**Background**

We make wooden construction kits, cut from sheet in our own shop, for toy shops and school clubs. Teachers ask for a first powered kit: a small wooden robot that walks on motor-driven cranks, which a child of 8 to 15 builds in one sitting and can see working. We plan 20,000 kits a year.

**Goals**

- It walks by itself on a smooth table or hard floor and covers 1 m in 12 s or less.
- It stays on its feet while climbing a 5 degree slope.
- It runs at 3 V from cells that any supermarket sells, for at least 30 minutes a set. The child changes them without tools.
- One control starts and stops it.
- A child builds it with one cross-head screwdriver, without glue or soldering.
- Materials and bought parts cost no more than 5 euros a kit.

**Constraints**

- Built, and with the cranks in any position, it fits a space 130 mm long, 70 mm wide and 140 mm high.
- It weighs no more than 130 g with cells.
- It survives a child's handling:
  - a 50 N thumb on the control
  - a 5 N sideways knock at the end of a crank
  - a 70 N pull on a crank's root, along its axis of turning
  - 20 N used to prise out a cell
  - a crank held still by hand while the motor is on
- It is used indoors and dry.
- Our tooling money covers one small mould for this kit, besides simple cutting dies. We pack kits but have no labour for assembling or wiring them.

The designer's answer:

**One shaft, and how far a turn carries it**

The brief wants a build of one sitting, a visible action and a metre in 12 s. Jointed legs would walk more smoothly, but even four legs, each with a crank pin and a guide, bring eight moving joints for a child to set free-running. I choose one shaft through the body with a rigid crank arm on each end, both pointing the same way. Each turn the arms land behind, lift the body and carry it on.

A TT gear motor suits this: 1:48, a shaft on both sides, 100 rpm unloaded and 0.04 N m stalled at 3 V. A single-ended motor would need a second shaft and bearings, and the 5 euro aim leaves no room for those or for a gearbox of our own.

The motor can lie flat or stand with its can down. Lying on the base, its shaft is about 15 mm above the floor. A crescent-footed arm that reaches 5 mm below the floor from there rolls about 50 mm a turn. A load of 0.01 N m leaves about 100 × (1 − 0.01/0.04) = 75 turns a minute, so the metre takes 16 s: too slow. Standing up, with a lean of 8 degrees, the motor's tail hangs 52.6 mm below the shaft. I put the shaft 54.6 mm above the base, which leaves 2 mm under the tail. With the 2.5 mm base standing on 1.5 mm screw heads, the shaft is 58.6 mm above the floor.

The arm reaches 64 mm, so it lifts the shaft 5.4 mm. Its running edge has a radius of 43 mm about a point 21 mm out from the shaft. That edge touches down √(21² − 15.6²) = 14 mm behind the shaft and stays on the floor through 84 degrees. Without slip the body then moves 43 × 1.47 + 2 × 14 = 91 mm a turn. The running edge passes into the rounded horns just where contact begins, 42 degrees each side of the arm's line, measured about the edge's own centre.

Two more millimetres of reach would raise the lift by more than a third, and on a slope the body could go over its toe. I stop at 64.

**Weight, torque and pace**

The robot weighs about 100 g, and I estimate its centre of mass 11 mm behind the shaft. The arms land just behind that. Static torque is 1 N × 14 mm = 0.014 N m; with the throw of the body I allow 0.02 at the peak, half of stall. The mean, about 0.01 N m, equals what the motor bears for long, so there is no margin there.

The gait needs pace. The push of the crescents and the motor's reaction throw the body onto its toe and vault it on. Turned slowly, it would sink onto its heel. The arms must also rise in front and come down at the back, so it walks cells first, and the wiring must settle the direction.

Two AA cells give the 3 V. Walking draws about 0.4 A, so half an hour takes 0.2 Ah. At that current I expect a zinc-carbon AA to give it with little to spare, and an AAA to fall short. Two C cells, at about 50 g each, would take the robot past 130 g. The bought holder sits upright on the back, open to the rear, so cells snap in and out by hand.

**A frame of flat boards**

We cut sheet ourselves, so the frame is 2.5 mm plywood, laser-cut. Moulded panels would need several tools, and the money covers one. Two side panels clamp the 18.8 mm gearbox; base, top plate and rear plate tie them together.

Every corner uses one joint. A tab 8 mm wide enters an 8.3 × 2.8 mm slot, and a flanged 2.3 mm screw cuts its thread into a 1.6 mm slit down the tab. The tab is 2.1 mm high, 0.4 short of the other board's face, so the flange pulls the board onto the shoulders. Captive nuts in T-slots would hold better, but they add eight loose pieces for small fingers. The price is that a 2.3 mm thread in a 2.5 mm board leaves 0.1 mm of wood on each face. If tabs split in trials, the panels must be thicker.

The column leans 8 degrees forward. A thumb pressing the switch along it aims at a point 8 mm behind the shaft at floor level, between the foot screws at 38 mm behind and 14.3 mm in front, so the robot doesn't tip. The column is 26.5 mm deep around a 22.5 mm gearbox, which leaves 2 mm front and back for 1.2 mm leads. An arch in each panel clears the hooks of the motor's strap, which stand 1 mm proud of the gearbox's sides.

The gearbox's collar and peg locate it on the left panel. Two M2.5 × 25 screws bolt it there, with nuts outside. Their heads lie inside holes in the right panel, under its sticker.

The switch's screws also clamp the red leads. The top plate alone offers them 2.5 mm of wood, so a second strip, the yoke, lies beneath it. A 1.5 mm spacer lifts the holder level with the rear plate's screw heads.

**Getting from the shaft to the arm**

The shaft ends 18.4 mm from the middle, and the base's edge is at 17.5. I put the arms' inner faces at 25.5, which clears the base by 8 mm and gives 59 mm over the screw heads. Something must bridge 7.1 mm and grip two small flats. Stacked plywood would need three layers and glue. This is where the one mould goes: an ABS hub with a socket for the flats and two prongs for the arm's screws, 40,000 a year. A countersunk screw into the shaft's end holds it on. The flats carry the torque and keep the arms in phase.

**Wiring and building**

There is no circuit board. The holder's maker solders a resettable fuse between its plus tag and its red lead. The holder's red lead goes under the switch's rear screw and the motor's red under the front one. The two black leads are twisted together and taped. Joined colour to colour, the arms rise in front.

The build order is:

1. Stickers on; motor onto the left panel.
2. Right panel, rear plate, base.
3. Spacer and holder, then the black joint.
4. The head, wired just above the open body, then screwed down.
5. Hubs, arms, cells.

Changing the motor means taking off both arms and hubs, the holder, the base, the top and rear plates and the right panel again.

**Check against the brief**

- **Size:** met. With the arms at their worst it is 114 mm long, 59 wide and 123 high, against 130, 70 and 140.
- **Mass:** met, about 100 g; alkaline cells add about 12 g, which makes 112 of the 130 g allowed.
- **3 V, common cells changed without tools, one control:** met, with 2 × 1.5 V from AA cells snapped in by hand and one latching switch.
- **1 m in 12 s:** to be tested. At 72 to 83 turns a minute, with the fuse's loss in the lower figure, the no-slip figure gives 8 to 9 s; I estimate 70 to 105 mm a turn, depending on floor and cells. At 70 mm and 72 turns it takes 11.9 s, with nothing left for the start; a miss calls for a longer stride. Tired cells slow the arms, and then it stops walking before it stops turning.
- **5 degree slope:** to be tested.
- **30 minutes a set:** to be tested, with the motor's heat, since it works at its lasting torque.
- **No glue or solder, no assembly or wiring by us:** met, since the child screws the boards together and the leads come soldered on, though the black joint needs a piece of tape.
- **Built by a child in one sitting with one screwdriver:** one screwdriver not met, the rest to be tested. The shaft screws take a size 0 driver and the motor screws size 1, so one type must change. The motor's two nuts are held with the fingers, and a hub at the tight end of its tolerance may be too stiff for a child to push on; its socket would have to be eased.
- **50 N thumb:** to be tested on the whole frame. The top plate bends at 50 × 21.3/4 ÷ (31.4 × 2.5²/6) = 8 MPa, without counting the yoke.
- **5 N knock:** to be tested. The arm sees 5 × 60.7 ÷ (13.5 × 2.5²/6) = 22 MPa at its outer screw hole. The hub's socket may take a small set at its mouth; if so, it needs a thicker wall.
- **70 N pull:** to be tested. The shaft screw has 5 mm of full thread in the shaft, or 70 ÷ (π × 2.2 × 5) = 2 MPa in shear. Its head presses on the hub at about 10 MPa.
- **20 N on a cell:** to be tested, and a weak spot of the frame. Prising at the holder's end asks about 42 N of one holder screw, which has only 2.5 mm of wood, and 20 × 38.5/11/2 = 35 N of each screw in the panels' slits. Should they strip, the rear plate must be thicker and the slits give way to captive nuts.
- **Crank held still:** to be tested for how long the motor bears it. The arm pushes with only 0.04/0.064 = 0.6 N. The leads bear the roughly 3 A that zinc-carbon cells give into a short, but alkaline cells give more, and hot leads could burn a child. The holder's fuse therefore carries 1.1 A and trips at 2.2 A. It lets the stalled motor's 1 A pass, so it doesn't protect the motor. Stall is four times the lasting torque, so we need a fuse that carries the walking current but trips below 1 A. With up to 0.2 ohm the present fuse takes 0.4 × 0.2 = 0.08 V while walking, or about 3 turns a minute. It is still to be tested on a short with alkaline cells and on walking.
- **5 euros:** not costed; quotes are needed before release. The standard gear motor and switch, the flat boards and the single small mould serve it; the holder's fuse adds to the cost.

design.py (build123d, millimetres) builds the pieces and their assembly, and ends with product, the parts list, where each made piece names the folder of its shop programs. Part 1 of 2:

FILE: design.py
"""A plywood kit robot that vaults along on two anchor-shaped crank arms."""

import math

from build123d import *


# Flanged self-tapping screws, cross recess
SCREW_D = 2.3
SCREW_PITCH = 0.8
SHORT_SCREW = 5
MEDIUM_SCREW = 6  # its full thread runs right through the rear plate
LONG_SCREW = 8
SCREW_POINT = 1
FLANGE_D = 5
FLANGE_H = 0.5
HEAD_D = 3.9
HEAD_H = 1.5
SCREW_CLEAR = 2.5
SCREW_PILOT = 1.8

# Countersunk self-tapping screw ISO 7050 ST2.2 x 13, through each hub into the shaft's end
SHAFT_SCREW_D = 2.2
SHAFT_SCREW_L = 13
SHAFT_SCREW_HEAD = (3.8, 1.1)
SHAFT_SCREW_CLEAR = 2.4
SINK_D = 3.9

# Cheese head screws ISO 7048 M2.5 x 25 and nuts ISO 4032, through the TT gearbox's mounting holes
MOTOR_SCREW_D = 2.5  # the largest whose heads stay under the sticker
MOTOR_SCREW_PITCH = 0.45
MOTOR_SCREW_L = 25
MOTOR_SCREW_HEAD = (4.5, 1.8)
MOTOR_SCREW_CLEAR = 2.7
NUT = (5, 2)  # across flats, high

# Boards, and their joint: a screw cuts into a slit down the middle of each tab
PLY = 2.5  # basswood model-making plywood
PLATE_R = 4
TAB_W = 8
TAB_H = 2.1  # ends under the other board's face, so that the screw's flange draws the board down
SLOT_PLAY = 0.3
SLIT_W = 1.6
SHORT_SLIT = 3  # from the panel's edge; each ends 0.5 past its screw's point
LONG_SLIT = 6  # in the feet, under the stickers

# Side panel; the front is the side away from the cells; u runs forward across the leaning column and v up it, both from the shaft
LEAN = 8
SHAFT_H = 54.6  # above the base
COLUMN_W = 26.5
TOP_V = 17.3
SHELF_V = -24
SHELF_U = 26
KNEE_V = -43.5
SHOULDER_V = -41.3
SHOULDER_U = -25
ARCH_W = 10
ARCH_V = -23.7
ARCH_REAR_V = -42.3
TOE_ANGLE = 52
HEEL_ANGLE = 36
FOOT_TABS_X = (-38, 14.3)
REAR_TAB_V = -12
SHAFT_HOLE = 7.5  # takes the collar of the TT gearbox
PEG_HOLE = 4.3  # takes the peg of the TT gearbox
HEAD_HOLE = 4.8  # takes a motor screw's head, under the sticker

# Plates
BASE_L = 77
BASE_W = 35
BASE_X = -11.5
TOP_L = 35
TOP_W = 30
REAR_H = 22
REAR_W = 30
YOKE = (33.5, 9)
SPACER_W = 14
SPACER_PLY = 1.5  # as high as the rear plate's screw heads

# Arm
ARM_POSE = 35  # below the horizontal
ARM_SPAN = 56  # over both arms
ARM_W = 16
ARM_ROOT = 8
ARM_REACH = 64  # lifts the shaft 5.4; more would throw the body over its toe on a slope
RUNNER_R = 43
THROAT_R = 53.8  # the crescent's inner edge, about the shaft
HORN_R = 3.3
ARM_CORNER_R = 5
ARM_SCREW_PITCH = 6.6

# Stickers
FILM = 0.15
BORDER = 2
STICKER_TOP_V = 13
ARM_STICKER_ROOT = 4
STICKER_HOLE = 3
STICKER_SHAFT_HOLE = 9
STICKER_NUT_NOTCH = 7  # lets the motor's nuts bear on wood

# TT gear motor 1:48, 70 x 22.5 x 18.8; x across the case, y up the column, z along the shaft
CASE_W = 22.5
CASE_T = 18.8
CASE_NOSE = 11.2
CASE_TAIL = -25.6
CASE_WALL = 1.2
LUG = (5, 5.5)  # on the nose, two walls thick
CRADLE_T = 17
CRADLE_END = -34
COLLAR_D = 7.2
COLLAR_H = 0.8
PEG_D = 4
PEG_V = -11
MOUNT_HOLE = (8.75, -20.5)
CASE_SCREW_AT = (5.2, -20.3)
CASE_SCREW_D = 2
CASE_SCREW_SINK = 1.6
CASE_R = 5
HOOK_V = -28.6
HOOK = (5, 2.4, 1.9)
HOOK_WINDOW = (6, 1.6)  # in the cradle, above the hook
STRAP_W = 8.5
STRAP_EYE = (12, 7.5)  # its wider ends, round the hooks
STRAP_T = 0.8
SHAFT_D = 5.4
SHAFT_FLATS = 3.7
SHAFT_L = 36.8
SHAFT_BORE = 1.9  # in each end, for a screw
SHAFT_PIN_L = 23.8  # ends 0.5 short of the shaft screws
PIN_D = 2  # gear pins and rotor shaft
RUNNING_PLAY = 0.1

# Its gear train
MODULE = 0.5
BACKLASH = 0.05
PINION_Z = 9
CROWN_Z = 27
IDLER_Z = 36
SMALL_Z = 15
WHEEL_Z = 30
PINION_SHIFT = 0.3
GEAR_W = 2
GEAR_PIN_V = -MODULE * (SMALL_Z + WHEEL_Z) / 2
STACK = 8.1  # the gears fill this much to each side of the case's middle
PIN_SEAT = 0.7  # the gear pin's depth in each case half
OUTER_WHEEL = 5.6  # inner faces of the idler's and the output's wheels
THIRD_WHEEL = 3.2
CROWN_FACE = 3.05
CROWN_R = 7.6

# Its 130-size motor
MOTOR_V = -23  # front face
CAN_D = 20
CAN_FLATS = 15
CAN_L = 20
CAN_WALL = 0.5
CAP_L = 5
CAN_NOTCH = (1.6, 1.2, 9.6)  # wide, deep, apart: the cap's keys lie in the can's rim
NOSE_D = 6
NOSE_L = 1.6
CAP_BOSS_D = 9.5
CAP_BOSS_L = 3
ROTOR_STUB = 2  # behind the cap's boss
MAGNET_T = 2.6
ARMATURE_D = 13
ARMATURE_L = 9
POLE_W = 1.6
ROTOR_OUT = 7  # the shaft before the front face
ARMATURE_AT = 9.5  # its middle, behind the front face
COMMUTATOR_D = 3.6
MOTOR_TAG_X = 5.6
MOTOR_TAG_AT = 22  # behind the front face
MOTOR_TAG_TIP = 9
BRUSH_T = 0.2
BRUSH_W = 2

# Fork hub
HUB_GRIP = 0.02  # a light press over the whole of both flats of the TT shaft, 5.4 with flats 3.7 apart; the shaft screw holds the hub on
HUB_FLAT_BAND = 0.04  # plus or minus, on each flat of the socket
HUB_SOCKET = 5.8
HUB_WALL = 1.5
HUB_FLANGE = 1.5
HUB_FLANGE_SIZE = (13.2, 10.4)
HUB_ROOT_R = 0.4
PRONG_D = 5.2
PRONG_WING = (9, 1.3)  # widens the arm's seat
PRONG_PILOT = 1.85
PILOT_DEPTH = 5.9
PILOT_LEAD_IN = 0.15
LEAD_IN = 0.3
DRAFT = 1
BORE_DRAFT = 0.6

# Holder for two AA cells (IEC R6); x across, y along the cells, z from its back to its open side
CELL_D = 14.3
CELL_L = 50.3
CELL_CAP = (12, 7, 0.4)  # the sunk ring inside the rolled rim of the plus end: outside, inside, deep
CELL_PITCH = 15
HOLDER_L = 57.5
HOLDER_W = 32
HOLDER_H = 14.5
HOLDER_WALL = 1.2
HOLDER_FLOOR = 1
HOLDER_END = 1.2
HOLDER_SIDE_H = 7.5
EAR_L = 13.5
EAR_PITCH = 26.5
EAR_H = 13
EAR_BARB = 0.5
EYELET_D = 2.4
EYELET_RECESS = (7.5, 0.5)
EYELET_PETALS = 6
CONTACT_H = 1.1
STRIP_T = 0.3
TAG_W = 2
TAG_OUT = 1
HOLDER_FUSE = (1.6, 1, 3.2)  # chip size 1206: wide, high, long
WIRE_SLOT_X = 1.7
HOLDER_SCREW_PITCH = 12
SPRING_WIRE = 0.6
SPRING_TURNS = 3
SPRING_PRESS = 0.2  # drawn so far into the cell; 8 long when free

# Latching push switch
SWITCH_L = 18
SWITCH_W = 12
SWITCH_H = 6.3
SWITCH_BOSS = (9.3, 0.9)
BUTTON_D = 5.6
BUTTON_TOP = 9.5
BUTTON_TRAVEL = 1.8
BUTTON_FLANGE = (7.4, 0.7)
BUTTON_SPRING = (2.4, 0.3, 1, 8)  # outside, wire, lower and upper seat; 9.5 long when free
SWITCH_TAB_W = 4
SWITCH_TAB_H = 3.7
SWITCH_SCREW_PITCH = 26.5

# Leads, 26 AWG
LEAD_D = 1.2
CORE = (0.6, 0.4)  # the stripped strands, as a screw's flange flattens them
CORE_LOOP_R = 1.6
CORE_TAIL = 4.5
TWIST = (2, 6)  # the black leads' taped joint

# A stride at 3 V and 83 rpm on a smooth table (friction 0.3), from the crescents' landing until the base has slid to rest:
# seconds, turn of the arms, tip onto the toe, advance of the shaft. The nod of 4 degrees onto the heel as it slides is left out
STRIDE = [(0, 264, 0, 0), (0.02, 275, 6.5, 0), (0.06, 290, 13, 2), (0.11, 310, 21, 11), (0.14, 320, 24.5, 19), (0.17, 330, 26, 28),
          (0.2, 340, 26, 39), (0.23, 350, 23, 52), (0.25, 360, 13, 64), (0.27, 370, 0, 78), (0.33, 400, 0, 97), (0.41, 440, 0, 104)]
STRIDE_TIME = 0.72
FIRST_SWING = 0.5  # seconds from switching on to the first landing

SHAFT_Z = HEAD_H + PLY + SHAFT_H  # the base stands on the heads of its four screws
PANEL_Y = (CASE_T + PLY) / 2  # both panels lie against the gearbox
TOE_X = FOOT_TABS_X[1]
TOE_R = ((BASE_X + BASE_L / 2 - TOE_X) ** 2 + HEAD_H**2) / (2 * HEAD_H)  # the arc through the toe screws' crowns and the base's front edge
HUB_H = ARM_SPAN / 2 - PLY - SHAFT_L / 2  # from the shaft's end to the arm
SHAFT_SCREW_Z = HUB_H - 0.1  # its head lies just under the arm
SINK_Z = SHAFT_SCREW_Z - SHAFT_SCREW_HEAD[1] + (SHAFT_SCREW_CLEAR - SHAFT_SCREW_D) / 2  # the foot of the hub's countersink
CELL_Z = HOLDER_FLOOR + CELL_D / 2 + 0.1
HOLDER_INSIDE = HOLDER_L / 2 - HOLDER_END
BRIDGE_Z = SWITCH_TAB_H + BUTTON_TRAVEL  # the contact bridge lands on both tabs
ON_Z = (Align.CENTER, Align.CENTER, Align.MIN)
UNDER_Z = (Align.CENTER, Align.CENTER, Align.MAX)


def column(u, v):
    """A point of the leaning column, in the side panel's own level coordinates."""
    return Vector(u, v).rotate(Axis.Z, -LEAN)


def down_to_base(point, angle):
    """Where a leg's edge that falls forward from point at this angle meets the base."""
    return Vector(point.X + (point.Y + SHAFT_H) / math.tan(math.radians(angle)), -SHAFT_H)


def both_sides(point):
    """A point of the gearbox and its mirror image."""
    return (-point[0], point[1]), point


MOUNTS = [column(*point) for point in both_sides(MOUNT_HOLE)]

# corner, its radius in the wood, its radius on the sticker
PANEL_CORNERS = [
    (column(-COLUMN_W / 2, TOP_V), 3, 1.5),
    (column(-COLUMN_W / 2, SHOULDER_V), 2, 1),
    (column(SHOULDER_U, SHOULDER_V), 2, 1),
    (down_to_base(column(SHOULDER_U, SHOULDER_V), -HEEL_ANGLE), 2.8, 0.6),
    (down_to_base(column(-ARCH_W / 2, ARCH_REAR_V), -HEEL_ANGLE), 3, 1),
    (column(-ARCH_W / 2, ARCH_REAR_V), 2, 1),
    (column(-ARCH_W / 2, ARCH_V), 3, 5),
    (column(ARCH_W / 2, ARCH_V), 3, 5),
    (column(ARCH_W / 2, KNEE_V), 2, 1),
    (down_to_base(column(ARCH_W / 2, KNEE_V), TOE_ANGLE), 2, 1),
    (down_to_base(column(SHELF_U, KNEE_V), TOE_ANGLE), 2.8, 0.6),
    (column(SHELF_U, KNEE_V), 0.5, 1),
    (column(SHELF_U, SHELF_V), 2, 1),
    (column(COLUMN_W / 2, SHELF_V), 4, 5),
    (column(COLUMN_W / 2, TOP_V), 3, 1.5),
]


# Wooden pieces and their stickers


def panel_outline(border=0):
    """Column, heel, arch and toe without the tabs; with a border, the sticker."""
    with BuildSketch() as outline:
        Polygon(*[corner for corner, _, _ in PANEL_CORNERS], align=None)
        if border:
            offset(amount=-border, kind=Kind.INTERSECTION)
            with Locations(Location(column(0, STICKER_TOP_V), -LEAN)):
                Rectangle(COLUMN_W, TOP_V, align=(Align.CENTER, Align.MIN), mode=Mode.SUBTRACT)
        corners = [outline.vertices().sort_by_distance(corner)[0].center() for corner, _, _ in PANEL_CORNERS]
        for corner, (_, wood_r, sticker_r) in zip(corners, PANEL_CORNERS):
            fillet(outline.vertices().sort_by_distance(corner)[0], sticker_r if border else wood_r)
    return outline.sketch


def tabbed_panel():
    """What both panels share: the outline, four slit tabs and the hole for the gearbox's collar."""
    tabs = [(Location(column(0, TOP_V), -LEAN), SHORT_SLIT), (Location(column(-COLUMN_W / 2, REAR_TAB_V), 90 - LEAN), SHORT_SLIT)]
    tabs += [(Location((x, -SHAFT_H), 180), LONG_SLIT) for x in FOOT_TABS_X]
    with BuildSketch() as panel:
        add(panel_outline())
        for place, slit in tabs:
            with Locations(place):
                Rectangle(TAB_W, 2 * TAB_H)
                Rectangle(SLIT_W, 2 * TAB_H + slit, align=(Align.CENTER, Align.MIN), mode=Mode.SUBTRACT)
                Rectangle(SLIT_W, slit, align=(Align.CENTER, Align.MAX), mode=Mode.SUBTRACT)
        Circle(SHAFT_HOLE / 2, mode=Mode.SUBTRACT)
    return panel.sketch


def make_side_panel():
    """The right panel; the motor screws' heads lie inside its thickness."""
    with BuildPart() as panel:
        with BuildSketch():
            add(tabbed_panel())
            with Locations(*MOUNTS):
                Circle(HEAD_HOLE / 2, mode=Mode.SUBTRACT)
        extrude(amount=PLY)
    return panel.part


def make_motor_panel():
    """The left panel, to which the gear motor is bolted."""
    with BuildPart() as panel:
        with BuildSketch():
            add(tabbed_panel())
            with Locations(column(0, PEG_V)):
                Circle(PEG_HOLE / 2, mode=Mode.SUBTRACT)
            with Locations(*MOUNTS):  # the TT gearbox's mounting holes
                Circle(MOTOR_SCREW_CLEAR / 2, mode=Mode.SUBTRACT)
        extrude(amount=PLY)
    return panel.part


def slotted_plate(length, width, tabs_x, pilot_pitch=0, middle=0):
    """A board across both side panels, with a slot for each of their tabs."""
    with BuildPart() as plate:
        with BuildSketch():
            with Locations((middle, 0)):
                RectangleRounded(length, width, PLATE_R)
            with Locations(*[(x, y) for x in tabs_x for y in (-PANEL_Y, PANEL_Y)]):
                Rectangle(TAB_W + SLOT_PLAY, PLY + SLOT_PLAY, mode=Mode.SUBTRACT)
            if pilot_pitch:
                with GridLocations(pilot_pitch, 0, 2, 1):
                    Circle(SCREW_PILOT / 2, mode=Mode.SUBTRACT)
        extrude(amount=PLY)
    return plate.part


def make_base():
    return slotted_plate(BASE_L, BASE_W, FOOT_TABS_X, middle=BASE_X)


def make_top_plate():
    return slotted_plate(TOP_L, TOP_W, [0], SWITCH_SCREW_PITCH)


def make_rear_plate():
    return slotted_plate(REAR_H, REAR_W, [0], HOLDER_SCREW_PITCH)


def make_yoke():
    """Lies under the top plate, astride the gearbox's lug, and doubles the wood that the switch's screws cut into."""
    with BuildPart() as yoke:
        with BuildSketch():
            RectangleRounded(*YOKE, PLATE_R)
            Rectangle(LUG[0] + 2 * SLOT_PLAY, 2 * CASE_WALL + 2 * SLOT_PLAY, mode=Mode.SUBTRACT)
            with GridLocations(SWITCH_SCREW_PITCH, 0, 2, 1):
                Circle(SCREW_PILOT / 2, mode=Mode.SUBTRACT)
        extrude(amount=PLY)
    return yoke.part


def make_spacer():
    """Carries the holder's flat back between the rear plate's screw heads; the holder's screws pass freely and clamp it."""
    with BuildPart() as spacer:
        with BuildSketch():
            RectangleRounded(REAR_H, SPACER_W, PLATE_R)
            with GridLocations(HOLDER_SCREW_PITCH, 0, 2, 1):
                Circle(SCREW_CLEAR / 2, mode=Mode.SUBTRACT)
        extrude(amount=SPACER_PLY)
    return spacer.part


def anchor_outline(border, root, root_r, horn_r):
    """Shank and crescent along +x from the shaft, drawn in by border."""
    with BuildSketch() as outline:
        with Locations((ARM_REACH - RUNNER_R, 0)):
            Circle(RUNNER_R - border)
        Circle(THROAT_R + border, mode=Mode.SUBTRACT)
        fillet(outline.vertices().filter_by(lambda v: abs(v.Y) > ARM_W), horn_r)
        with Locations((-root, 0)):
            Rectangle(root + (THROAT_R + ARM_REACH) / 2, ARM_W - 2 * border, align=(Align.MIN, Align.CENTER))
        fillet(outline.vertices().filter_by(lambda v: v.X > 0 and abs(abs(v.Y) - ARM_W / 2 + border) < 0.01), ARM_CORNER_R + border / 2)
        fillet(outline.vertices().group_by(Axis.X)[0], root_r)
    return outline.sketch


def make_arm():
    with BuildPart() as arm:
        with BuildSketch():
            add(anchor_outline(0, ARM_ROOT, ARM_CORNER_R, HORN_R))
            with GridLocations(ARM_SCREW_PITCH, 0, 2, 1):
                Circle(SCREW_CLEAR / 2, mode=Mode.SUBTRACT)
        extrude(amount=PLY)
    return arm.part


def make_arm_sticker():
    with BuildPart() as sticker:
        with BuildSketch():
            add(anchor_outline(BORDER, ARM_STICKER_ROOT, ARM_CORNER_R - BORDER, HORN_R - BORDER))
            with GridLocations(ARM_SCREW_PITCH, 0, 2, 1):
                Circle(STICKER_HOLE / 2, mode=Mode.SUBTRACT)
        extrude(amount=FILM)
    return sticker.part


def make_right_sticker():
    with BuildPart() as sticker:
        with BuildSketch():
            add(panel_outline(BORDER))
            Circle(STICKER_SHAFT_HOLE / 2, mode=Mode.SUBTRACT)
        extrude(amount=FILM)
    return sticker.part


def make_left_sticker():
    with BuildPart() as sticker:
        add(mirror(make_right_sticker(), Plane.YZ, mode=Mode.PRIVATE))
        with Locations(*[(-mount.X, mount.Y) for mount in MOUNTS]):
            Hole(STICKER_NUT_NOTCH / 2)
    return sticker.part


# Fork hub and screws


def flatted(d, flats):
    """A round with two flats that face along x."""
    with BuildSketch() as section:
        Circle(d / 2)
        Rectangle(flats, d + 1, mode=Mode.INTERSECT)
    return section.sketch


def make_fork_hub():
    """Three branches: a socket for the shaft below the flange, two prongs for the arm's screws above it. The shaft screw passes through the web between the prongs."""
    bore_slope = math.tan(math.radians(BORE_DRAFT))
    with BuildPart() as hub:
        with BuildSketch():
            RectangleRounded(*HUB_FLANGE_SIZE, 2)
        extrude(amount=HUB_FLANGE)
        draft(hub.faces().filter_by(Plane.XY, reverse=True), Plane.XY, DRAFT)
        extrude(flatted(SHAFT_D + 2 * HUB_WALL, SHAFT_FLATS + 2 * HUB_WALL), amount=-HUB_SOCKET)
        draft(hub.faces().filter_by(lambda face: -HUB_SOCKET + 1 < face.center().Z < -1), Plane.XY, -DRAFT)
        fillet(hub.faces().filter_by(Plane.XY).sort_by(Axis.Z)[1].inner_wires()[0].edges(), HUB_ROOT_R)
        extrude(flatted(SHAFT_D, SHAFT_FLATS - HUB_GRIP), amount=-HUB_SOCKET, mode=Mode.SUBTRACT)  # for the TT motor's double-flat shaft; it grips, so it has no draft
        fillet(hub.faces().filter_by(Plane.XY).sort_by_distance((0, 0, 0))[0].edges(), LEAD_IN)  # the shaft bottoms here
        chamfer(hub.faces().sort_by(Axis.Z)[0].inner_wires()[0].edges(), LEAD_IN)
        with BuildSketch(Plane.XY.offset(HUB_FLANGE)) as prongs:
            SlotCenterToCenter(ARM_SCREW_PITCH, PRONG_D)
            with GridLocations(ARM_SCREW_PITCH, 0, 2, 1):
                SlotOverall(*PRONG_WING, rotation=90)
            fillet(prongs.vertices().filter_by(lambda v: PRONG_WING[1] < abs(v.Y) < PRONG_D / 2 + 0.01), 2 * HUB_ROOT_R)
        extrude(amount=HUB_H - HUB_FLANGE)
        draft(hub.faces().filter_by(lambda face: HUB_FLANGE + 1 < face.center().Z < HUB_H - 1), Plane.XY.offset(HUB_FLANGE), DRAFT)
        fillet(hub.faces().filter_by(Plane.XY).sort_by(Axis.Z)[-2].inner_wires()[0].edges(), HUB_ROOT_R)
        with Locations((0, 0, HUB_H)), GridLocations(ARM_SCREW_PITCH, 0, 2, 1):
            Cone(PRONG_PILOT / 2 - PILOT_DEPTH * bore_slope, PRONG_PILOT / 2, PILOT_DEPTH, align=UNDER_Z, mode=Mode.SUBTRACT)
        chamfer(hub.edges().group_by(Axis.Z)[-1].filter_by(lambda edge: edge.is_closed), PILOT_LEAD_IN)
        bore_r, sink_r = SHAFT_SCREW_CLEAR / 2, SINK_D / 2
        with BuildSketch(Plane.XZ):  # the shaft screw's bore and its countersink, for ISO 7050
            Polygon((0, 0), (bore_r + SINK_Z * bore_slope, 0), (bore_r, SINK_Z), (sink_r, SINK_Z + sink_r - bore_r), (sink_r + 0.02, HUB_H), (0, HUB_H), align=None)
        revolve(axis=Axis.Z, mode=Mode.SUBTRACT)
    return hub.part


def cross_recess(top, width, depth):
    """The driver's cross, sunk into a head whose crown lies at top."""
    with BuildPart() as recess:
        for plane in (Plane.XZ, Plane.YZ):
            with BuildSketch(plane):
                Polygon((-width / 2, top), (-0.4, top - depth), (0.4, top - depth), (width / 2, top), align=None)
            extrude(amount=0.28, both=True)
    return recess.part


def flanged_screw(length):
    with BuildPart() as screw:
        with BuildSketch(Plane.XZ):
            with BuildLine():
                Polyline((HEAD_D / 2, FLANGE_H), (FLANGE_D / 2, FLANGE_H), (FLANGE_D / 2, 0), (SCREW_D / 2, 0), (SCREW_D / 2, SCREW_POINT - length), (0.3, -length), (0, -length), (0, HEAD_H), (0.8, HEAD_H))
                TangentArc((0.8, HEAD_H), (HEAD_D / 2, FLANGE_H), tangent=(1, 0))
            make_face()
        revolve(axis=Axis.Z)
        add(cross_recess(HEAD_H, 2.6, 1.3), mode=Mode.SUBTRACT)
    return screw.part


def make_short_screw():
    return flanged_screw(SHORT_SCREW)


def make_medium_screw():
    return flanged_screw(MEDIUM_SCREW)


def make_long_screw():
    return flanged_screw(LONG_SCREW)


def make_shaft_screw():
    shank_r, head_r, head_h = SHAFT_SCREW_D / 2, SHAFT_SCREW_HEAD[0] / 2, SHAFT_SCREW_HEAD[1]
    with BuildPart() as screw:
        with BuildSketch(Plane.XZ):
            Polygon((0, 0), (0, -SHAFT_SCREW_L), (0.3, -SHAFT_SCREW_L), (shank_r, SCREW_POINT - SHAFT_SCREW_L), (shank_r, -head_h), (head_r, head_r - shank_r - head_h), (head_r, 0), align=None)
        revolve(axis=Axis.Z)
        add(cross_recess(0, 2, 1.1), mode=Mode.SUBTRACT)
    return screw.part


def make_motor_screw():
    head_d, head_h = MOTOR_SCREW_HEAD
    with BuildPart() as screw:
        Cylinder(MOTOR_SCREW_D / 2, MOTOR_SCREW_L, align=UNDER_Z)
        Cylinder(head_d / 2, head_h, align=ON_Z)
        chamfer(screw.edges().group_by(Axis.Z)[0], LEAD_IN)
        fillet(screw.edges().group_by(Axis.Z)[-1], 0.4)
        add(cross_recess(head_h, 2.7, 1.3), mode=Mode.SUBTRACT)
    return screw.part


def make_motor_nut():
    flats, height = NUT
    with BuildPart() as nut:
        Cylinder(flats / 2 + 0.5, height, align=ON_Z)
        chamfer(nut.edges().filter_by(GeomType.CIRCLE), 0.35, 0.6)
        with BuildSketch():
            RegularPolygon(flats / 2, 6, major_radius=False)
        extrude(amount=height, mode=Mode.INTERSECT)
        Hole(MOTOR_SCREW_D / 2)
    return nut.part


# The gear motor, bought as one unit

MOTOR_FACE = Plane((0, MOTOR_V, 0), x_dir=(0, 0, 1), z_dir=(0, -1, 0))  # z runs from the motor's face to its cap


def case_half():
    """The half of the yellow case above its parting face."""
    with BuildPart() as half:
        with BuildSketch() as plan:
            with Locations((0, CASE_NOSE)):
                Rectangle(CASE_W, CASE_NOSE - CASE_TAIL, align=(Align.CENTER, Align.MAX))
            fillet(plan.vertices().group_by(Axis.Y)[-1], CASE_R)
        extrude(amount=CASE_T / 2)
        with BuildSketch(MOTOR_FACE):  # cradle
            add(flatted(CASE_W, CRADLE_T))
            Rectangle(CASE_W, CASE_W, align=(Align.MAX, Align.CENTER), mode=Mode.SUBTRACT)
        extrude(amount=MOTOR_V - CRADLE_END)
        with BuildSketch() as room:  # gear chamber, and the bay of the pinion
            with Locations((0, CASE_NOSE - CASE_WALL)):
                Rectangle(CASE_W - 2 * CASE_WALL, CASE_NOSE - CASE_WALL - MOUNT_HOLE[1] - 2.5, align=(Align.CENTER, Align.MAX))
            fillet(room.vertices().group_by(Axis.Y)[-1], CASE_R - CASE_WALL)
            with Locations((0, GEAR_PIN_V)):
                Circle(MODULE * WHEEL_Z / 2 + 1)
            with Locations((0, MOTOR_V + CASE_WALL)):
                Rectangle(7, 5, align=(Align.CENTER, Align.MIN))
        extrude(amount=CASE_T / 2 - CASE_WALL, mode=Mode.SUBTRACT)
        with BuildSketch(MOTOR_FACE):
            add(flatted(CAN_D + RUNNING_PLAY, CAN_FLATS + RUNNING_PLAY))
        extrude(amount=CAN_L, mode=Mode.SUBTRACT)
        with Locations(MOTOR_FACE):
            Cylinder(NOSE_D / 2, NOSE_L, align=UNDER_Z, mode=Mode.SUBTRACT)
        with Locations((0, 0, CASE_T / 2)):
            Cylinder(COLLAR_D / 2, COLLAR_H, align=ON_Z)
        with Locations((0, HOOK_V, CRADLE_T / 2)):
            Box(*HOOK, align=ON_Z)
        with Locations((0, HOOK_V + HOOK[1] / 2)):
            Box(*HOOK_WINDOW, CASE_T, align=(Align.CENTER, Align.MIN, Align.MIN), mode=Mode.SUBTRACT)
        with BuildSketch():  # nose lug
            with Locations((0, CASE_NOSE + LUG[1] / 2)):
                RectangleRounded(*LUG, 1)
                Rectangle(LUG[0], LUG[1] / 2, align=(Align.CENTER, Align.MAX))
                Circle(1.4, mode=Mode.SUBTRACT)
        extrude(amount=CASE_WALL)
        with Locations((0, GEAR_PIN_V)):
            Cylinder(PIN_D / 2, STACK + PIN_SEAT, align=ON_Z, mode=Mode.SUBTRACT)
        Hole((SHAFT_D + RUNNING_PLAY) / 2)
        with Locations(*both_sides(MOUNT_HOLE)):
            Hole(1.5)
        with Locations(*both_sides(CASE_SCREW_AT)):
            Cylinder(CASE_SCREW_D / 2, STACK, align=ON_Z, mode=Mode.SUBTRACT)
    return half.part


def make_gearbox_lid():
    with BuildPart() as lid:
        add(case_half())
        with Locations((0, 0, CASE_T / 2)), Locations(*both_sides(CASE_SCREW_AT)):
            Cylinder(1.7, CASE_SCREW_SINK, align=UNDER_Z, mode=Mode.SUBTRACT)
    return lid.part


def make_gearbox_case():
    with BuildPart() as case:
        add(case_half(), rotation=(0, 180, 0))
        with Locations((0, PEG_V, -CASE_T / 2)):
            Cylinder(PEG_D / 2, 2, align=UNDER_Z)
    return case.part


def make_gearbox_screw():
    with BuildPart() as screw:
        Cylinder(CASE_SCREW_D / 2, 14, align=UNDER_Z)
        Cylinder(1.6, 1.3, align=ON_Z)
        with Locations((0, 0, 1.3)):
            Box(2, 0.5, 1.6, mode=Mode.SUBTRACT)
            Box(0.5, 2, 1.6, mode=Mode.SUBTRACT)
    return screw.part


def make_motor_strap():
    end = MOTOR_V - CAN_L - CAP_L
    with BuildPart() as strap:
        with BuildSketch(Plane.YZ) as side:
            with Locations((CASE_TAIL, 0)):
                Rectangle(CASE_TAIL - end + STRAP_T, CRADLE_T + 2 * STRAP_T, align=(Align.MAX, Align.CENTER))
                fillet(side.vertices().group_by(Axis.X)[0], 1 + STRAP_T)
                Rectangle(CASE_TAIL - end, CRADLE_T, align=(Align.MAX, Align.CENTER), mode=Mode.SUBTRACT)
            fillet(side.vertices().filter_by(lambda v: abs(v.X - end) < 0.01), 1)
        extrude(amount=STRAP_W / 2, both=True)
        for face_z in (CRADLE_T / 2, -CRADLE_T / 2 - STRAP_T):
            with BuildSketch(Plane.XY.offset(face_z)), Locations((0, CASE_TAIL)):
                RectangleRounded(*STRAP_EYE, 1.5, align=(Align.CENTER, Align.MAX))
            extrude(amount=STRAP_T)
        with Locations(MOTOR_FACE.offset(CAN_L + CAP_L)):  # ring round the cap's boss
            Cylinder(CAP_BOSS_D / 2 + 2, STRAP_T, align=ON_Z)
            Cylinder(CAP_BOSS_D / 2 + 0.1, STRAP_T, align=ON_Z, mode=Mode.SUBTRACT)
        with Locations((0, HOOK_V - 0.5)):  # windows for the hooks
            Box(HOOK[0] + 0.4, HOOK[1] + 1, CASE_W, mode=Mode.SUBTRACT)
    return strap.part


def spur(teeth, shift=0):
    """An involute wheel of 20 degrees with a tooth on +x."""
    pitch_r, angle = MODULE * teeth / 2, math.radians(20)
    base_r, tip_r, root_r = pitch_r * math.cos(angle), pitch_r + MODULE * (1 + shift), pitch_r - MODULE * (1.25 - shift)
    thickness = MODULE * (math.pi / 2 + 2 * shift * math.tan(angle)) - BACKLASH
    start_r = max(base_r, root_r)

    def flank(r, side):
        roll = math.acos(min(base_r / r, 1))
        half = thickness / (2 * pitch_r) + math.tan(angle) - angle - math.tan(roll) + roll
        return Vector(r, 0).rotate(Axis.Z, side * math.degrees(half))

    with BuildSketch() as tooth:
        with BuildLine():
            for side in (-1, 1):
                ThreePointArc(*[flank(r, side) for r in (start_r, (start_r + tip_r) / 2, tip_r)])
            Line(flank(tip_r, -1), flank(tip_r, 1))
            Polyline(flank(start_r, -1), flank(root_r - 0.2, -1), flank(root_r - 0.2, 1), flank(start_r, 1))
        make_face()
    with BuildSketch() as wheel:
        Circle(root_r)
        with PolarLocations(0, teeth):
            add(tooth.sketch)
    return wheel.sketch


def make_motor_pinion():
    with BuildPart() as pinion:
        extrude(spur(PINION_Z, PINION_SHIFT), amount=2, both=True)
        Hole(PIN_D / 2)
    return pinion.part


def make_crown_gear():
    with BuildPart() as gear:
        with Locations((0, 0, -CROWN_FACE)):
            Cylinder(CROWN_R, 1.5, align=UNDER_Z)
        with BuildSketch(Plane.YZ.offset(CROWN_R - 1.1)):
            with Locations((0, -CROWN_FACE)):
                Polygon((-0.5, 0), (0.5, 0), (0.12, 1), (-0.12, 1), align=None)
        tooth = extrude(amount=1, mode=Mode.PRIVATE)
        with PolarLocations(0, CROWN_Z):
            add(tooth)
        extrude(Plane.XY.offset(-STACK) * spur(PINION_Z, PINION_SHIFT), amount=STACK - CROWN_FACE)
        with Locations((0, 0, -CROWN_FACE)):
            Cylinder(2, CROWN_FACE + THIRD_WHEEL - RUNNING_PLAY, align=ON_Z)
        Hole((PIN_D + RUNNING_PLAY) / 2)
    return gear.part


def make_idler_gear():
    with BuildPart() as gear:
        extrude(Plane.XY.offset(-OUTER_WHEEL) * spur(IDLER_Z, -PINION_SHIFT), amount=-GEAR_W)
        with Locations((0, 0, -OUTER_WHEEL)):
            Cylinder(2.5, OUTER_WHEEL + THIRD_WHEEL, align=ON_Z)
        extrude(Plane.XY.offset(OUTER_WHEEL - RUNNING_PLAY) * spur(SMALL_Z), amount=-GEAR_W - 1)
        Hole((PIN_D + RUNNING_PLAY) / 2)
    return gear.part


def make_third_gear():
    with BuildPart() as gear:
        extrude(Plane.XY.offset(THIRD_WHEEL) * spur(WHEEL_Z), amount=GEAR_W)
        extrude(Plane.XY.offset(THIRD_WHEEL) * spur(SMALL_Z), amount=STACK - THIRD_WHEEL)
        Hole((PIN_D + RUNNING_PLAY) / 2)
    return gear.part


def make_gear_pin():
    with BuildPart() as pin:
        Cylinder(PIN_D / 2, 2 * (STACK + PIN_SEAT))
    return pin.part


def make_shaft_pin():  # knurled into both shaft ends
    with BuildPart() as pin:
        Cylinder(PIN_D / 2, SHAFT_PIN_L)
    return pin.part


def make_shaft_end():
    with BuildPart() as end:
        with Locations((0, 0, OUTER_WHEEL + GEAR_W + RUNNING_PLAY)):
            Cylinder(SHAFT_D / 2, 3, align=ON_Z)
            Cylinder(COLLAR_D / 2, STACK - OUTER_WHEEL - GEAR_W - RUNNING_PLAY, align=ON_Z)
        extrude(Plane.XY.offset(STACK) * flatted(SHAFT_D, SHAFT_FLATS), amount=SHAFT_L / 2 - STACK)
        chamfer(end.faces().sort_by(Axis.Z)[-1].edges(), LEAD_IN)
        Cylinder(SHAFT_BORE / 2, SHAFT_L, mode=Mode.SUBTRACT)
        Cylinder(PIN_D / 2, SHAFT_PIN_L, mode=Mode.SUBTRACT)
    return end.part


def make_output_gear():
    with BuildPart() as gear:
        add(make_shaft_end())
        extrude(Plane.XY.offset(OUTER_WHEEL) * spur(WHEEL_Z), amount=GEAR_W + RUNNING_PLAY)
        Cylinder(PIN_D / 2, SHAFT_PIN_L, mode=Mode.SUBTRACT)
    return gear.part


def cap_keys():
    """Four keys of the cap, each in a notch of the can's flats."""
    width, depth, pitch = CAN_NOTCH
    with BuildPart() as keys:
        with Locations((0, 0, CAN_L)), GridLocations(CAN_FLATS - CAN_WALL, pitch, 2, 2):
            Box(CAN_WALL, width, depth, align=UNDER_Z)
    return keys.part


def make_motor_can():
    with BuildPart() as can:
        extrude(flatted(CAN_D, CAN_FLATS), amount=CAN_L)
        fillet(can.faces().sort_by(Axis.Z)[0].edges(), 0.6)
        extrude(Plane.XY.offset(CAN_WALL) * flatted(CAN_D - 2 * CAN_WALL, CAN_FLATS - 2 * CAN_WALL), amount=CAN_L, mode=Mode.SUBTRACT)
        add(cap_keys(), mode=Mode.SUBTRACT)
        Cylinder(NOSE_D / 2, NOSE_L, align=UNDER_Z)  # front bush
        Hole((PIN_D + RUNNING_PLAY) / 2)
    return can.part


def make_motor_magnet():
    with BuildPart() as magnet:
        with BuildSketch():
            Circle(CAN_D / 2 - CAN_WALL)
            Circle(CAN_D / 2 - CAN_WALL - MAGNET_T, mode=Mode.SUBTRACT)
            Rectangle(CAN_FLATS - 3, CAN_D, align=(Align.CENTER, Align.MIN), mode=Mode.INTERSECT)
        extrude(amount=ARMATURE_L / 2 + 1.5, both=True)
    return magnet.part


def make_motor_rotor():  # shaft and three-pole lamination stack
    with BuildPart() as rotor:
        with BuildSketch(Plane.XY.offset(ARMATURE_AT)):
            Circle(ARMATURE_D / 2)
            Circle(ARMATURE_D / 2 - 1, mode=Mode.SUBTRACT)
            with PolarLocations(ARMATURE_D / 2, 3, 60):
                Rectangle(4, 2, mode=Mode.SUBTRACT)
            with PolarLocations(3, 3):
                Rectangle(6, POLE_W)
            Circle(2)
        extrude(amount=ARMATURE_L / 2, both=True)
        with Locations((0, 0, -ROTOR_OUT)):
            Cylinder(PIN_D / 2, ROTOR_OUT + CAN_L + CAP_L + CAP_BOSS_L + ROTOR_STUB, align=ON_Z)
    return rotor.part


def make_motor_coil():
    with BuildPart() as coil:
        with BuildSketch(Plane.YZ.offset(2.4)):
            RectangleRounded(5, ARMATURE_L + 3.4, 1.7)
            Rectangle(POLE_W, ARMATURE_L, mode=Mode.SUBTRACT)
        extrude(amount=2.4)
    return coil.part


def make_commutator():
    with BuildPart() as commutator:
        Cylinder(COMMUTATOR_D / 2, 2 * (CAN_L + CAP_L - 1 - MOTOR_TAG_AT - RUNNING_PLAY))
        with PolarLocations(COMMUTATOR_D / 2, 3):
            Box(0.6, 0.2, CAP_L, mode=Mode.SUBTRACT)
        Hole(PIN_D / 2)
    return commutator.part


def make_motor_brush():
    """A leaf on the commutator, and the solder tag that carries it out through the cap."""
    leaf, knee = COMMUTATOR_D / 2, 3
    with BuildPart() as brush:
        with BuildSketch():
            with BuildLine():
                Polyline((-knee / 2, leaf), (knee, leaf), (knee, MOTOR_TAG_X), (MOTOR_TAG_TIP, MOTOR_TAG_X), (MOTOR_TAG_TIP, MOTOR_TAG_X + BRUSH_T),
                         (knee - BRUSH_T, MOTOR_TAG_X + BRUSH_T), (knee - BRUSH_T, leaf + BRUSH_T), (-knee / 2, leaf + BRUSH_T), close=True)
            make_face()
        extrude(amount=BRUSH_W / 2, both=True)
    return brush.part


def make_motor_cap():
    with BuildPart() as cap:
        extrude(Plane.XY.offset(CAN_L) * flatted(CAN_D, CAN_FLATS), amount=CAP_L)
        fillet(cap.faces().sort_by(Axis.Z)[-1].edges(), 1)
        extrude(Plane.XY.offset(CAN_L) * flatted(CAN_D - 2.4, CAN_FLATS - 2.4), amount=CAP_L - 1, mode=Mode.SUBTRACT)
        add(cap_keys())
        with Locations((0, 0, CAN_L + CAP_L)):
            Cylinder(CAP_BOSS_D / 2, CAP_BOSS_L, align=ON_Z)
        with Locations(*[(CAN_FLATS / 2, side * (MOTOR_TAG_X + BRUSH_T / 2), MOTOR_TAG_AT) for side in (-1, 1)]):
            Box(4, BRUSH_T, BRUSH_W, mode=Mode.SUBTRACT)
        Hole((PIN_D + RUNNING_PLAY) / 2, CAN_L + CAP_L + CAP_BOSS_L)
    return cap.part


# The cell holder, bought as one unit, and its cells


def make_holder_tray():
    half, inner = HOLDER_W / 2, HOLDER_W / 2 - HOLDER_WALL
    barb = (CELL_PITCH + CELL_D) / 2 - EAR_BARB
    with BuildPart() as tray:
        with BuildSketch(Plane.XZ) as end:
            Rectangle(HOLDER_W, HOLDER_H, align=(Align.CENTER, Align.MIN))
            fillet(end.vertices().group_by(Axis.Y)[-1], 4)
            fillet(end.vertices().group_by(Axis.Y)[0], 1.5)
        extrude(amount=HOLDER_L / 2, both=True)
        with Locations((0, 0, HOLDER_FLOOR)):
            Box(2 * inner, 2 * HOLDER_INSIDE, HOLDER_H, align=ON_Z, mode=Mode.SUBTRACT)
        with Locations((0, 0, HOLDER_SIDE_H)):
            Box(HOLDER_W, 2 * HOLDER_INSIDE, HOLDER_H, align=ON_Z, mode=Mode.SUBTRACT)
        with BuildPart(mode=Mode.PRIVATE) as ear:  # curls over the cell
            with BuildSketch(Plane.XZ):
                with BuildLine():
                    TangentArc((half, HOLDER_SIDE_H), (barb + 0.7, EAR_H), tangent=(0, 1))
                    Polyline((barb + 0.7, EAR_H), (barb + 0.2, EAR_H), (barb, EAR_H - 1.6))
                    TangentArc((inner, HOLDER_SIDE_H), (barb, EAR_H - 1.6), tangent=(0, 1))
                    Line((inner, HOLDER_SIDE_H), (half, HOLDER_SIDE_H))
                make_face()
            extrude(amount=EAR_L / 2, both=True)
            with BuildSketch(Plane.YZ):
                RectangleRounded(EAR_L, 2 * EAR_H, 3.5)
            extrude(amount=half + 1, mode=Mode.INTERSECT)
        with GridLocations(0, EAR_PITCH, 1, 2), PolarLocations(0, 2):
            add(ear.part)
        with GridLocations(0, HOLDER_SCREW_PITCH, 1, 2):  # mounting holes
            Hole(SCREW_CLEAR / 2)
        for side in (-1, 1):
            with Locations(Plane((0, side * HOLDER_L / 2, CELL_Z), x_dir=(1, 0, 0), z_dir=(0, side, 0))), GridLocations(CELL_PITCH, 0, 2, 1):
                CounterBoreHole(EYELET_D / 2, EYELET_RECESS[0] / 2, EYELET_RECESS[1], HOLDER_END)
        with Locations((0, HOLDER_L / 2)), GridLocations(2 * WIRE_SLOT_X, 0, 2, 1):  # lead slots
            Box(LEAD_D + 0.6, 17, 7, mode=Mode.SUBTRACT)
        with Locations((0, HOLDER_INSIDE - STRIP_T / 2)), GridLocations(CELL_PITCH, 0, 2, 1):  # slits for the tags
            Box(TAG_W, STRIP_T, 2 * HOLDER_FLOOR, mode=Mode.SUBTRACT)
    return tray.part


def make_holder_eyelet():
    """Its inner head is the contact; z = 0 is the end wall's inner face."""
    wall = HOLDER_END - EYELET_RECESS[1]
    with BuildPart() as eyelet:
        with BuildSketch(Plane.XZ):
            Polygon((0.7, CONTACT_H), (0.7, -wall - 0.4), (1.4, -wall - 0.4), (1.6, -wall - 0.3), (2.8, -wall - 0.3), (2.8, -wall), (EYELET_D / 2, -wall), (EYELET_D / 2, STRIP_T), (2.5, STRIP_T), (2.3, CONTACT_H), align=None)
        revolve(axis=Axis.Z)
        with BuildSketch(Plane.XY.offset(-wall)), PolarLocations(0, EYELET_PETALS):  # its outer end splits into petals as it is set
            Polygon((1.3, 0), (2.9, -0.6), (2.9, 0.6), align=None)
        extrude(amount=-EYELET_RECESS[1], mode=Mode.SUBTRACT)
    return eyelet.part


def make_holder_tag():
    with BuildPart() as tag:
        with BuildSketch():
            Circle(4.5)
            Rectangle(TAG_W, CELL_Z + TAG_OUT, align=(Align.CENTER, Align.MAX))
            Circle(EYELET_D / 2, mode=Mode.SUBTRACT)
        extrude(amount=STRIP_T)
    return tag.part


def make_holder_fuse():
    """A resettable polymer chip on the tray's back, soldered to the plus tag above and the red lead below."""
    with BuildPart() as fuse:
        Box(*HOLDER_FUSE, align=(Align.CENTER, Align.MAX, Align.MIN))
    return fuse.part


def make_holder_link():  # joins the cells in series
    with BuildPart() as link:
        with BuildSketch():
            SlotCenterToCenter(CELL_PITCH, 9)
            with GridLocations(CELL_PITCH, 0, 2, 1):
                Circle(EYELET_D / 2, mode=Mode.SUBTRACT)
        extrude(amount=STRIP_T)
    return link.part


def make_holder_spring():
    height = 2 * HOLDER_INSIDE - CONTACT_H - CELL_L - STRIP_T - SPRING_WIRE + SPRING_PRESS
    coil = Helix(pitch=height / SPRING_TURNS, height=height, radius=4.2, center=(0, 0, SPRING_WIRE / 2), cone_angle=-30)
    halves = 2 * SPRING_TURNS
    with BuildPart() as spring:
        with BuildSketch(Plane(coil @ 0, z_dir=coil % 0)):
            Circle(SPRING_WIRE / 2)
        sweep(path=Wire([coil.edge().trim(k / halves, (k + 1) / halves) for k in range(halves)]), is_frenet=True)
    return spring.part


def make_cell():
    with BuildPart() as cell:
        Cylinder(CELL_D / 2, CELL_L - 1.2, align=ON_Z)
        fillet(cell.edges().filter_by(GeomType.CIRCLE), 0.5)
        with BuildSketch(Plane.XY.offset(CELL_L - 1.2)):
            Circle(CELL_CAP[0] / 2)
            Circle(CELL_CAP[1] / 2, mode=Mode.SUBTRACT)
        extrude(amount=-CELL_CAP[2], mode=Mode.SUBTRACT)
        Cylinder(2.55, CELL_L, align=ON_Z)
    return cell.part


# The push switch, bought as one unit


def make_switch_body():
    with BuildPart() as body:
        Box(SWITCH_L, SWITCH_W, SWITCH_H, align=ON_Z)
        fillet(body.edges().filter_by(Axis.Z), 1)
        fillet(body.faces().sort_by(Axis.Z)[-1].edges(), 0.4)
        with GridLocations(0, SWITCH_W, 1, 2):  # the sides are let in between the corner posts
            Box(SWITCH_BOSS[0], 1, SWITCH_H, align=ON_Z, mode=Mode.SUBTRACT)
        Cylinder(SWITCH_BOSS[0] / 2, SWITCH_H + SWITCH_BOSS[1], align=ON_Z)
        with Locations((0, 0, SWITCH_TAB_H)):  # contact chamber
            Cylinder((BUTTON_FLANGE[0] + RUNNING_PLAY) / 2, BUTTON_TRAVEL + STRIP_T + BUTTON_FLANGE[1], align=ON_Z, mode=Mode.SUBTRACT)
            Cylinder((BUTTON_D + RUNNING_PLAY) / 2, BUTTON_TOP, align=ON_Z, mode=Mode.SUBTRACT)
            Cylinder(BUTTON_SPRING[0] / 2 + RUNNING_PLAY, SWITCH_TAB_H - BUTTON_SPRING[2], align=UNDER_Z, mode=Mode.SUBTRACT)
            Box(SWITCH_L, SWITCH_TAB_W, STRIP_T, align=UNDER_Z, mode=Mode.SUBTRACT)
    return body.part


def make_switch_button():
    foot = BRIDGE_Z + STRIP_T
    with BuildPart() as button:
        with Locations((0, 0, foot)):
            Cylinder(BUTTON_D / 2, BUTTON_TOP - foot, align=ON_Z)
            Cylinder(BUTTON_FLANGE[0] / 2, BUTTON_FLANGE[1], align=ON_Z)
            Cylinder(BUTTON_SPRING[0] / 2 + RUNNING_PLAY, BUTTON_SPRING[3] - foot, align=ON_Z, mode=Mode.SUBTRACT)
        fillet(button.edges().sort_by(Axis.Z)[-1], 0.4)
    return button.part


def make_switch_bridge():
    with BuildPart() as bridge:
        Cylinder(BUTTON_FLANGE[0] / 2 - 0.2, STRIP_T, align=ON_Z)
        Hole(BUTTON_SPRING[0] / 2 + 0.3)
    return bridge.part


def make_switch_spring():
    outside, wire, lower, upper = BUTTON_SPRING
    with BuildPart() as spring:
        Cylinder(outside / 2, upper - lower, align=ON_Z)
        Hole(outside / 2 - wire)
    return spring.part


def make_switch_tab():
    step, tip = SWITCH_L / 2 + 0.7, SWITCH_SCREW_PITCH / 2 + FLANGE_D / 2 + 1
    with BuildPart() as tab:
        with BuildSketch(Plane.XZ):
            with BuildLine():
                FilletPolyline((BUTTON_SPRING[0] / 2 + 0.6, SWITCH_TAB_H - STRIP_T / 2), (step, SWITCH_TAB_H - STRIP_T / 2), (step, STRIP_T / 2), (tip, STRIP_T / 2), radius=0.5)
            trace(line_width=STRIP_T)
        extrude(amount=SWITCH_TAB_W / 2, both=True)
        fillet(tab.edges().filter_by(Axis.Z).group_by(Axis.X)[-1], 1.5)
        with Locations((SWITCH_SCREW_PITCH / 2, 0)):
            Hole(SCREW_CLEAR / 2)
    return tab.part


# The leads' ends; motor and holder are bought with their leads soldered on


def make_lead_end():
    """A stripped end that comes in along -x and is wound clockwise round a screw, so that tightening draws it in."""
    with BuildPart() as end:
        with BuildLine(Plane.XY.offset(CORE[1] / 2)) as path:
            Line((CORE_TAIL, -CORE_LOOP_R), (0, -CORE_LOOP_R))
            CenterArc((0, 0), CORE_LOOP_R, 270, -290)
        with BuildSketch(Plane(path.line @ 0, x_dir=(0, 1, 0), z_dir=path.line % 0)):
            RectangleRounded(*CORE, 0.15)
        sweep()
    return end.part


def make_lead_twist():
    with BuildPart() as twist:
        Cylinder(TWIST[0] / 2, TWIST[1], align=ON_Z)
        fillet(twist.edges().filter_by(GeomType.CIRCLE), 0.6)
    return twist.part


def walk(strides):
    """The moves of so many strides at their true pace. Rocking over the toe's arc carries the shaft toward +x, which the roll makes up for."""
    moves, before = [], -FIRST_SWING
    for k in range(strides):
        for time, turn, tip, advance in STRIDE:
            angle, now = math.radians(tip), time + k * STRIDE_TIME
            carried = TOE_R * angle + (SHAFT_Z - TOE_R) * math.sin(angle) + TOE_X * (1 - math.cos(angle))
            moves.append({"move": {"arms": -turn - 360 * k, "rock": tip, "roll": round(advance + carried + k * STRIDE[-1][3], 1)}, "seconds": round(now - before, 2), "steady": True})
            before = now
    return moves


def meshed(angle, teeth, toward, other_teeth):
    """The angle at which a wheel that lies in the direction toward meshes with one that stands at angle."""
    return toward + 180 + 180 / other_teeth - (angle - toward) * teeth / other_teeth

if __name__ == "__main__":
    SHAFT = Pos(0, 0, SHAFT_Z)
    UPRIGHT = Rot(90, 0, 0)  # stands a board up, its face to the right side (-y)
    COLUMN = SHAFT * Rot(0, LEAN, 0)
    TOP = COLUMN * Pos(0, 0, TOP_V + PLY)
    REAR = COLUMN * Pos(-COLUMN_W / 2 - PLY, 0, REAR_TAB_V) * Rot(0, -90, 0)
    HOLDER = REAR * Pos(0, 0, SPACER_PLY) * Rot(0, 0, -90)
    GEARBOX = COLUMN * UPRIGHT
    GEAR_PIN = GEARBOX * Pos(0, GEAR_PIN_V)
    MOTOR = GEARBOX * MOTOR_FACE.location
    CRANKS = [SHAFT * Rot(0, ARM_POSE, 0) * Rot(turn, 0, 0) for turn in (90, -90)]  # right, left; z points outward
    # the holder's contacts, z pointing at the cell: top right (plus), top left (minus), bottom right, bottom left
    CONTACTS = [HOLDER * Plane((x * CELL_PITCH / 2, y * HOLDER_INSIDE, CELL_Z), x_dir=(y, 0, 0), z_dir=(0, -y, 0)).location for y in (1, -1) for x in (1, -1)]

    TERMINALS = [TOP * Pos(side * SWITCH_SCREW_PITCH / 2, 0, STRIP_T) * Rot(0, 0, turn) for side, turn in ((-1, 90), (1, 0))]  # rear, front
    TWIST_U, TWIST_Y, TWIST_V = -COLUMN_W / 2 - TWIST[0] / 2, 8, -31  # in the gap behind the motor panel

    third_angle = meshed(LEAN - ARM_POSE, WHEEL_Z, -90, SMALL_Z)
    idler_angle = meshed(third_angle, WHEEL_Z, 90, SMALL_Z)
    crown_angle = meshed(idler_angle, IDLER_Z, -90, PINION_Z)
    ROTOR = MOTOR * Rot(0, 0, (crown_angle + 90) * CROWN_Z / PINION_Z)

    arm, arm_sticker, fork_hub, shaft_screw = make_arm(), make_arm_sticker(), make_fork_hub(), make_shaft_screw()
    short_screw, medium_screw, long_screw = make_short_screw(), make_medium_screw(), make_long_screw()
    motor_screw, motor_nut, cell, switch_tab, lead_end = make_motor_screw(), make_motor_nut(), make_cell(), make_switch_tab(), make_lead_end()
    gearbox_screw, magnet, coil, brush = make_gearbox_screw(), make_motor_magnet(), make_motor_coil(), make_motor_brush()
    eyelet, tag, spring = make_holder_eyelet(), make_holder_tag(), make_holder_spring()
    panel_ys = (-PANEL_Y, PANEL_Y)

    assembly = Compound(children=[
        Pos(0, 0, HEAD_H) * make_base(),  # Base-1
        SHAFT * Pos(0, -PANEL_Y + PLY / 2) * UPRIGHT * make_side_panel(),  # Side panel-1
        SHAFT * Pos(0, PANEL_Y + PLY / 2) * UPRIGHT * make_motor_panel(),  # Motor panel-1
        TOP * Pos(0, 0, -PLY) * make_top_plate(),  # Top plate-1
        REAR * Pos(0, 0, -PLY) * make_rear_plate(),  # Rear plate-1
        TOP * Pos(0, 0, -2 * PLY) * make_yoke(),  # Yoke-1
        REAR * make_spacer(),  # Spacer-1
        SHAFT * Pos(0, -PANEL_Y - PLY / 2) * UPRIGHT * make_right_sticker(),  # Right sticker-1
        SHAFT * Pos(0, PANEL_Y + PLY / 2) * Rot(0, 0, 180) * UPRIGHT * make_left_sticker(),  # Left sticker-1
        *[crank * Pos(0, 0, SHAFT_L / 2) * fork_hub for crank in CRANKS],  # Fork hub
        *[crank * Pos(0, 0, SHAFT_L / 2 + SHAFT_SCREW_Z) * shaft_screw for crank in CRANKS],  # Shaft screw
        *[crank * Pos(0, 0, ARM_SPAN / 2 - PLY) * arm for crank in CRANKS],  # Arm
        *[crank * Pos(0, 0, ARM_SPAN / 2) * arm_sticker for crank in CRANKS],  # Arm sticker
        *[crank * Pos(side * ARM_SCREW_PITCH / 2, 0, ARM_SPAN / 2 + FILM) * long_screw for crank in CRANKS for side in (-1, 1)],  # Long screw
        *[Pos(x, y, HEAD_H) * Rot(180, 0, 0) * long_screw for x in FOOT_TABS_X for y in panel_ys],  # Long screw
        *[REAR * Pos(0, y) * short_screw for y in panel_ys],  # Short screw
        *[TOP * Pos(0, y) * short_screw for y in panel_ys],  # Short screw
        *[terminal * Pos(0, 0, CORE[1]) * medium_screw for terminal in TERMINALS],  # Medium screw
        *[HOLDER * Pos(0, side * HOLDER_SCREW_PITCH / 2, HOLDER_FLOOR) * medium_screw for side in (-1, 1)],  # Medium screw
        *[GEARBOX * Pos(x, y, CASE_T / 2) * motor_screw for x, y in both_sides(MOUNT_HOLE)],  # Motor screw
        *[GEARBOX * Pos(x, y, -CASE_T / 2 - PLY - NUT[1]) * motor_nut for x, y in both_sides(MOUNT_HOLE)],  # Motor nut
        *[terminal * lead_end for terminal in TERMINALS],  # Lead end
        COLUMN * Pos(TWIST_U, TWIST_Y, TWIST_V) * Rot(180, 0, 0) * make_lead_twist(),  # Lead twist-1
        GEARBOX * make_gearbox_case(),  # Gearbox case-1
        GEARBOX * make_gearbox_lid(),  # Gearbox lid-1
        *[GEARBOX * Pos(x, y, CASE_T / 2 - CASE_SCREW_SINK) * gearbox_screw for x, y in both_sides(CASE_SCREW_AT)],  # Gearbox screw
        GEARBOX * make_motor_strap(),  # Motor strap-1
        CRANKS[0] * make_output_gear(),  # Output gear-1
        CRANKS[1] * make_shaft_end(),  # Shaft end-1
        CRANKS[0] * make_shaft_pin(),  # Shaft pin-1
        GEAR_PIN * make_gear_pin(),  # Gear pin-1
        GEAR_PIN * Rot(0, 0, third_angle) * make_third_gear(),  # Third gear-1
        GEARBOX * Rot(0, 0, idler_angle) * make_idler_gear(),  # Idler gear-1
        GEAR_PIN * Rot(0, 0, crown_angle) * make_crown_gear(),  # Crown gear-1
        MOTOR * make_motor_can(),  # Motor can-1
        MOTOR * make_motor_cap(),  # Motor cap-1
        *[MOTOR * Pos(0, 0, ARMATURE_AT) * Rot(0, 0, turn) * magnet for turn in (0, 180)],  # Motor magnet
        *[MOTOR * Pos(0, 0, MOTOR_TAG_AT) * Rot(turn, 0, 0) * brush for turn in (0, 180)],  # Motor brush
        ROTOR * make_motor_rotor(),  # Motor rotor-1
        *[ROTOR * Pos(0, 0, ARMATURE_AT) * Rot(0, 0, turn) * coil for turn in (0, 120, 240)],  # Motor coil
        ROTOR * Pos(0, 0, MOTOR_TAG_AT) * make_commutator(),  # Commutator-1
        ROTOR * Pos(0, 0, MOTOR_V - GEAR_PIN_V + MODULE * CROWN_Z / 2) * make_motor_pinion(),  # Motor pinion-1
        HOLDER * make_holder_tray(),  # Holder tray-1
        *[contact * eyelet for contact in CONTACTS],  # Holder eyelet
        *[contact * tag for contact in CONTACTS[:2]],  # Holder tag
        CONTACTS[0] * Pos(0, -CELL_Z, STRIP_T) * make_holder_fuse(),  # Holder fuse-1
        CONTACTS[2] * Pos(CELL_PITCH / 2, 0) * make_holder_link(),  # Holder link-1
        *[contact * Pos(0, 0, STRIP_T) * spring for contact in CONTACTS[1:3]],  # Holder spring
        *[contact * Pos(0, 0, CONTACT_H + CELL_L) * Rot(180, 0, 0) * cell for contact in CONTACTS[::3]],  # Cell
        TOP * make_switch_body(),  # Switch body-1
        TOP * make_switch_button(),  # Switch button-1
        TOP * Pos(0, 0, BRIDGE_Z) * make_switch_bridge(),  # Switch bridge-1
        TOP * Pos(0, 0, BUTTON_SPRING[2]) * make_switch_spring(),  # Switch spring-1
        *[TOP * Rot(0, 0, turn) * switch_tab for turn in (180, 0)],  # Switch tab
    ])

    def copies(piece, *numbers):
        return [f"{piece}-{n}" for n in numbers or (1,)]

    def at(u, y, v):
        return tuple((COLUMN * Pos(u, y, v)).position)

    def way(u, y, v):
        return tuple(Vector(u, y, v).normalized().rotate(Axis.Y, LEAN))

    def lead(colour, *points):
        return {"d": LEAD_D, "finish": f"{colour} pvc", "through": [["frame", at(*point), way(*heading)] for point, heading in points]}

    def bought(name, material, finish, grams, **more):
        return {"bought": name, "material": material, "finish": finish, "grams": grams, **more}

    def thread(d, pitch, length, head=0):
        return [{"male": True, "d": d, "pitch": pitch, "from": [0, 0, -head], "to": [0, 0, -length]}]

    def screw(length, grams):
        return bought(f"self-tapping screw PWA 2.3 x {length}, flanged pan head, cross recess", "steel", "nickel", grams, threads=thread(SCREW_D, -SCREW_PITCH, length))

    TT = "TT gear motor, plastic gearbox 1:48, 3-6 V, 1 A, 100 rpm at 3 V, shaft on both sides"
    TRAY = "battery holder 2 x AA, 57.5 x 32 x 14.5, leads, resettable fuse 1.1 A hold, 2.2 A trip, 3 V"
    SWITCH = "latching push switch 18 x 12, two tabs, 30 V 1.5 A"
    WOOD = {"material": "plywood", "finish": "maple"}
    VINYL = {"material": "PVC", "finish": "#2a66b4 plastic"}  # self-adhesive film

    pieces = {
        "Base": {"folder": "base", **WOOD},
        "Side panel": {"folder": "side_panel", **WOOD},
        "Motor panel": {"folder": "motor_panel", **WOOD},
        "Top plate": {"folder": "top_plate", **WOOD},
        "Rear plate": {"folder": "rear_plate", **WOOD},
        "Yoke": {"folder": "yoke", **WOOD},
        "Spacer": {"folder": "spacer", **WOOD},
        "Arm": {"folder": "arm", **WOOD},
        "Fork hub": {"folder": "fork_hub", "material": "ABS", "finish": "white plastic"},
        "Right sticker": {"folder": "right_sticker", **VINYL},
        "Left sticker": {"folder": "left_sticker", **VINYL},
        "Arm sticker": {"folder": "arm_sticker", **VINYL},
        "Short screw": screw(SHORT_SCREW, 0.2),
        "Medium screw": screw(MEDIUM_SCREW, 0.25),
        "Long screw": screw(LONG_SCREW, 0.3),
        "Shaft screw": bought("self-tapping screw ISO 7050 ST2.2 x 13, countersunk, cross recess", "steel", "nickel", 0.3, threads=thread(SHAFT_SCREW_D, -SCREW_PITCH, SHAFT_SCREW_L, SHAFT_SCREW_HEAD[1])),
        "Motor screw": bought("cheese head screw ISO 7048 M2.5 x 25, cross recess", "steel", "nickel", 1, threads=thread(MOTOR_SCREW_D, MOTOR_SCREW_PITCH, MOTOR_SCREW_L)),
        "Motor nut": {"bought": "ISO4032 M2.5", "finish": "nickel"},
        "Lead end": bought("stripped and tinned end of a 26 AWG lead", "copper", "nickel", 0.02),
        "Lead twist": bought("knot of two 26 AWG leads, twisted together and taped", "PVC", "black plastic", 0.05),
        "Gearbox case": bought(TT, "ABS", "yellow plastic", 3.9),
        "Gearbox lid": bought(TT, "ABS", "yellow plastic", 3.9),
        "Gearbox screw": bought(TT, "steel", "blackened steel", 0.4),
        "Motor strap": bought(TT, "PC", "clear", 0.4, flexible=True),
        "Output gear": bought(TT, "acetal", "white plastic", 0.7),
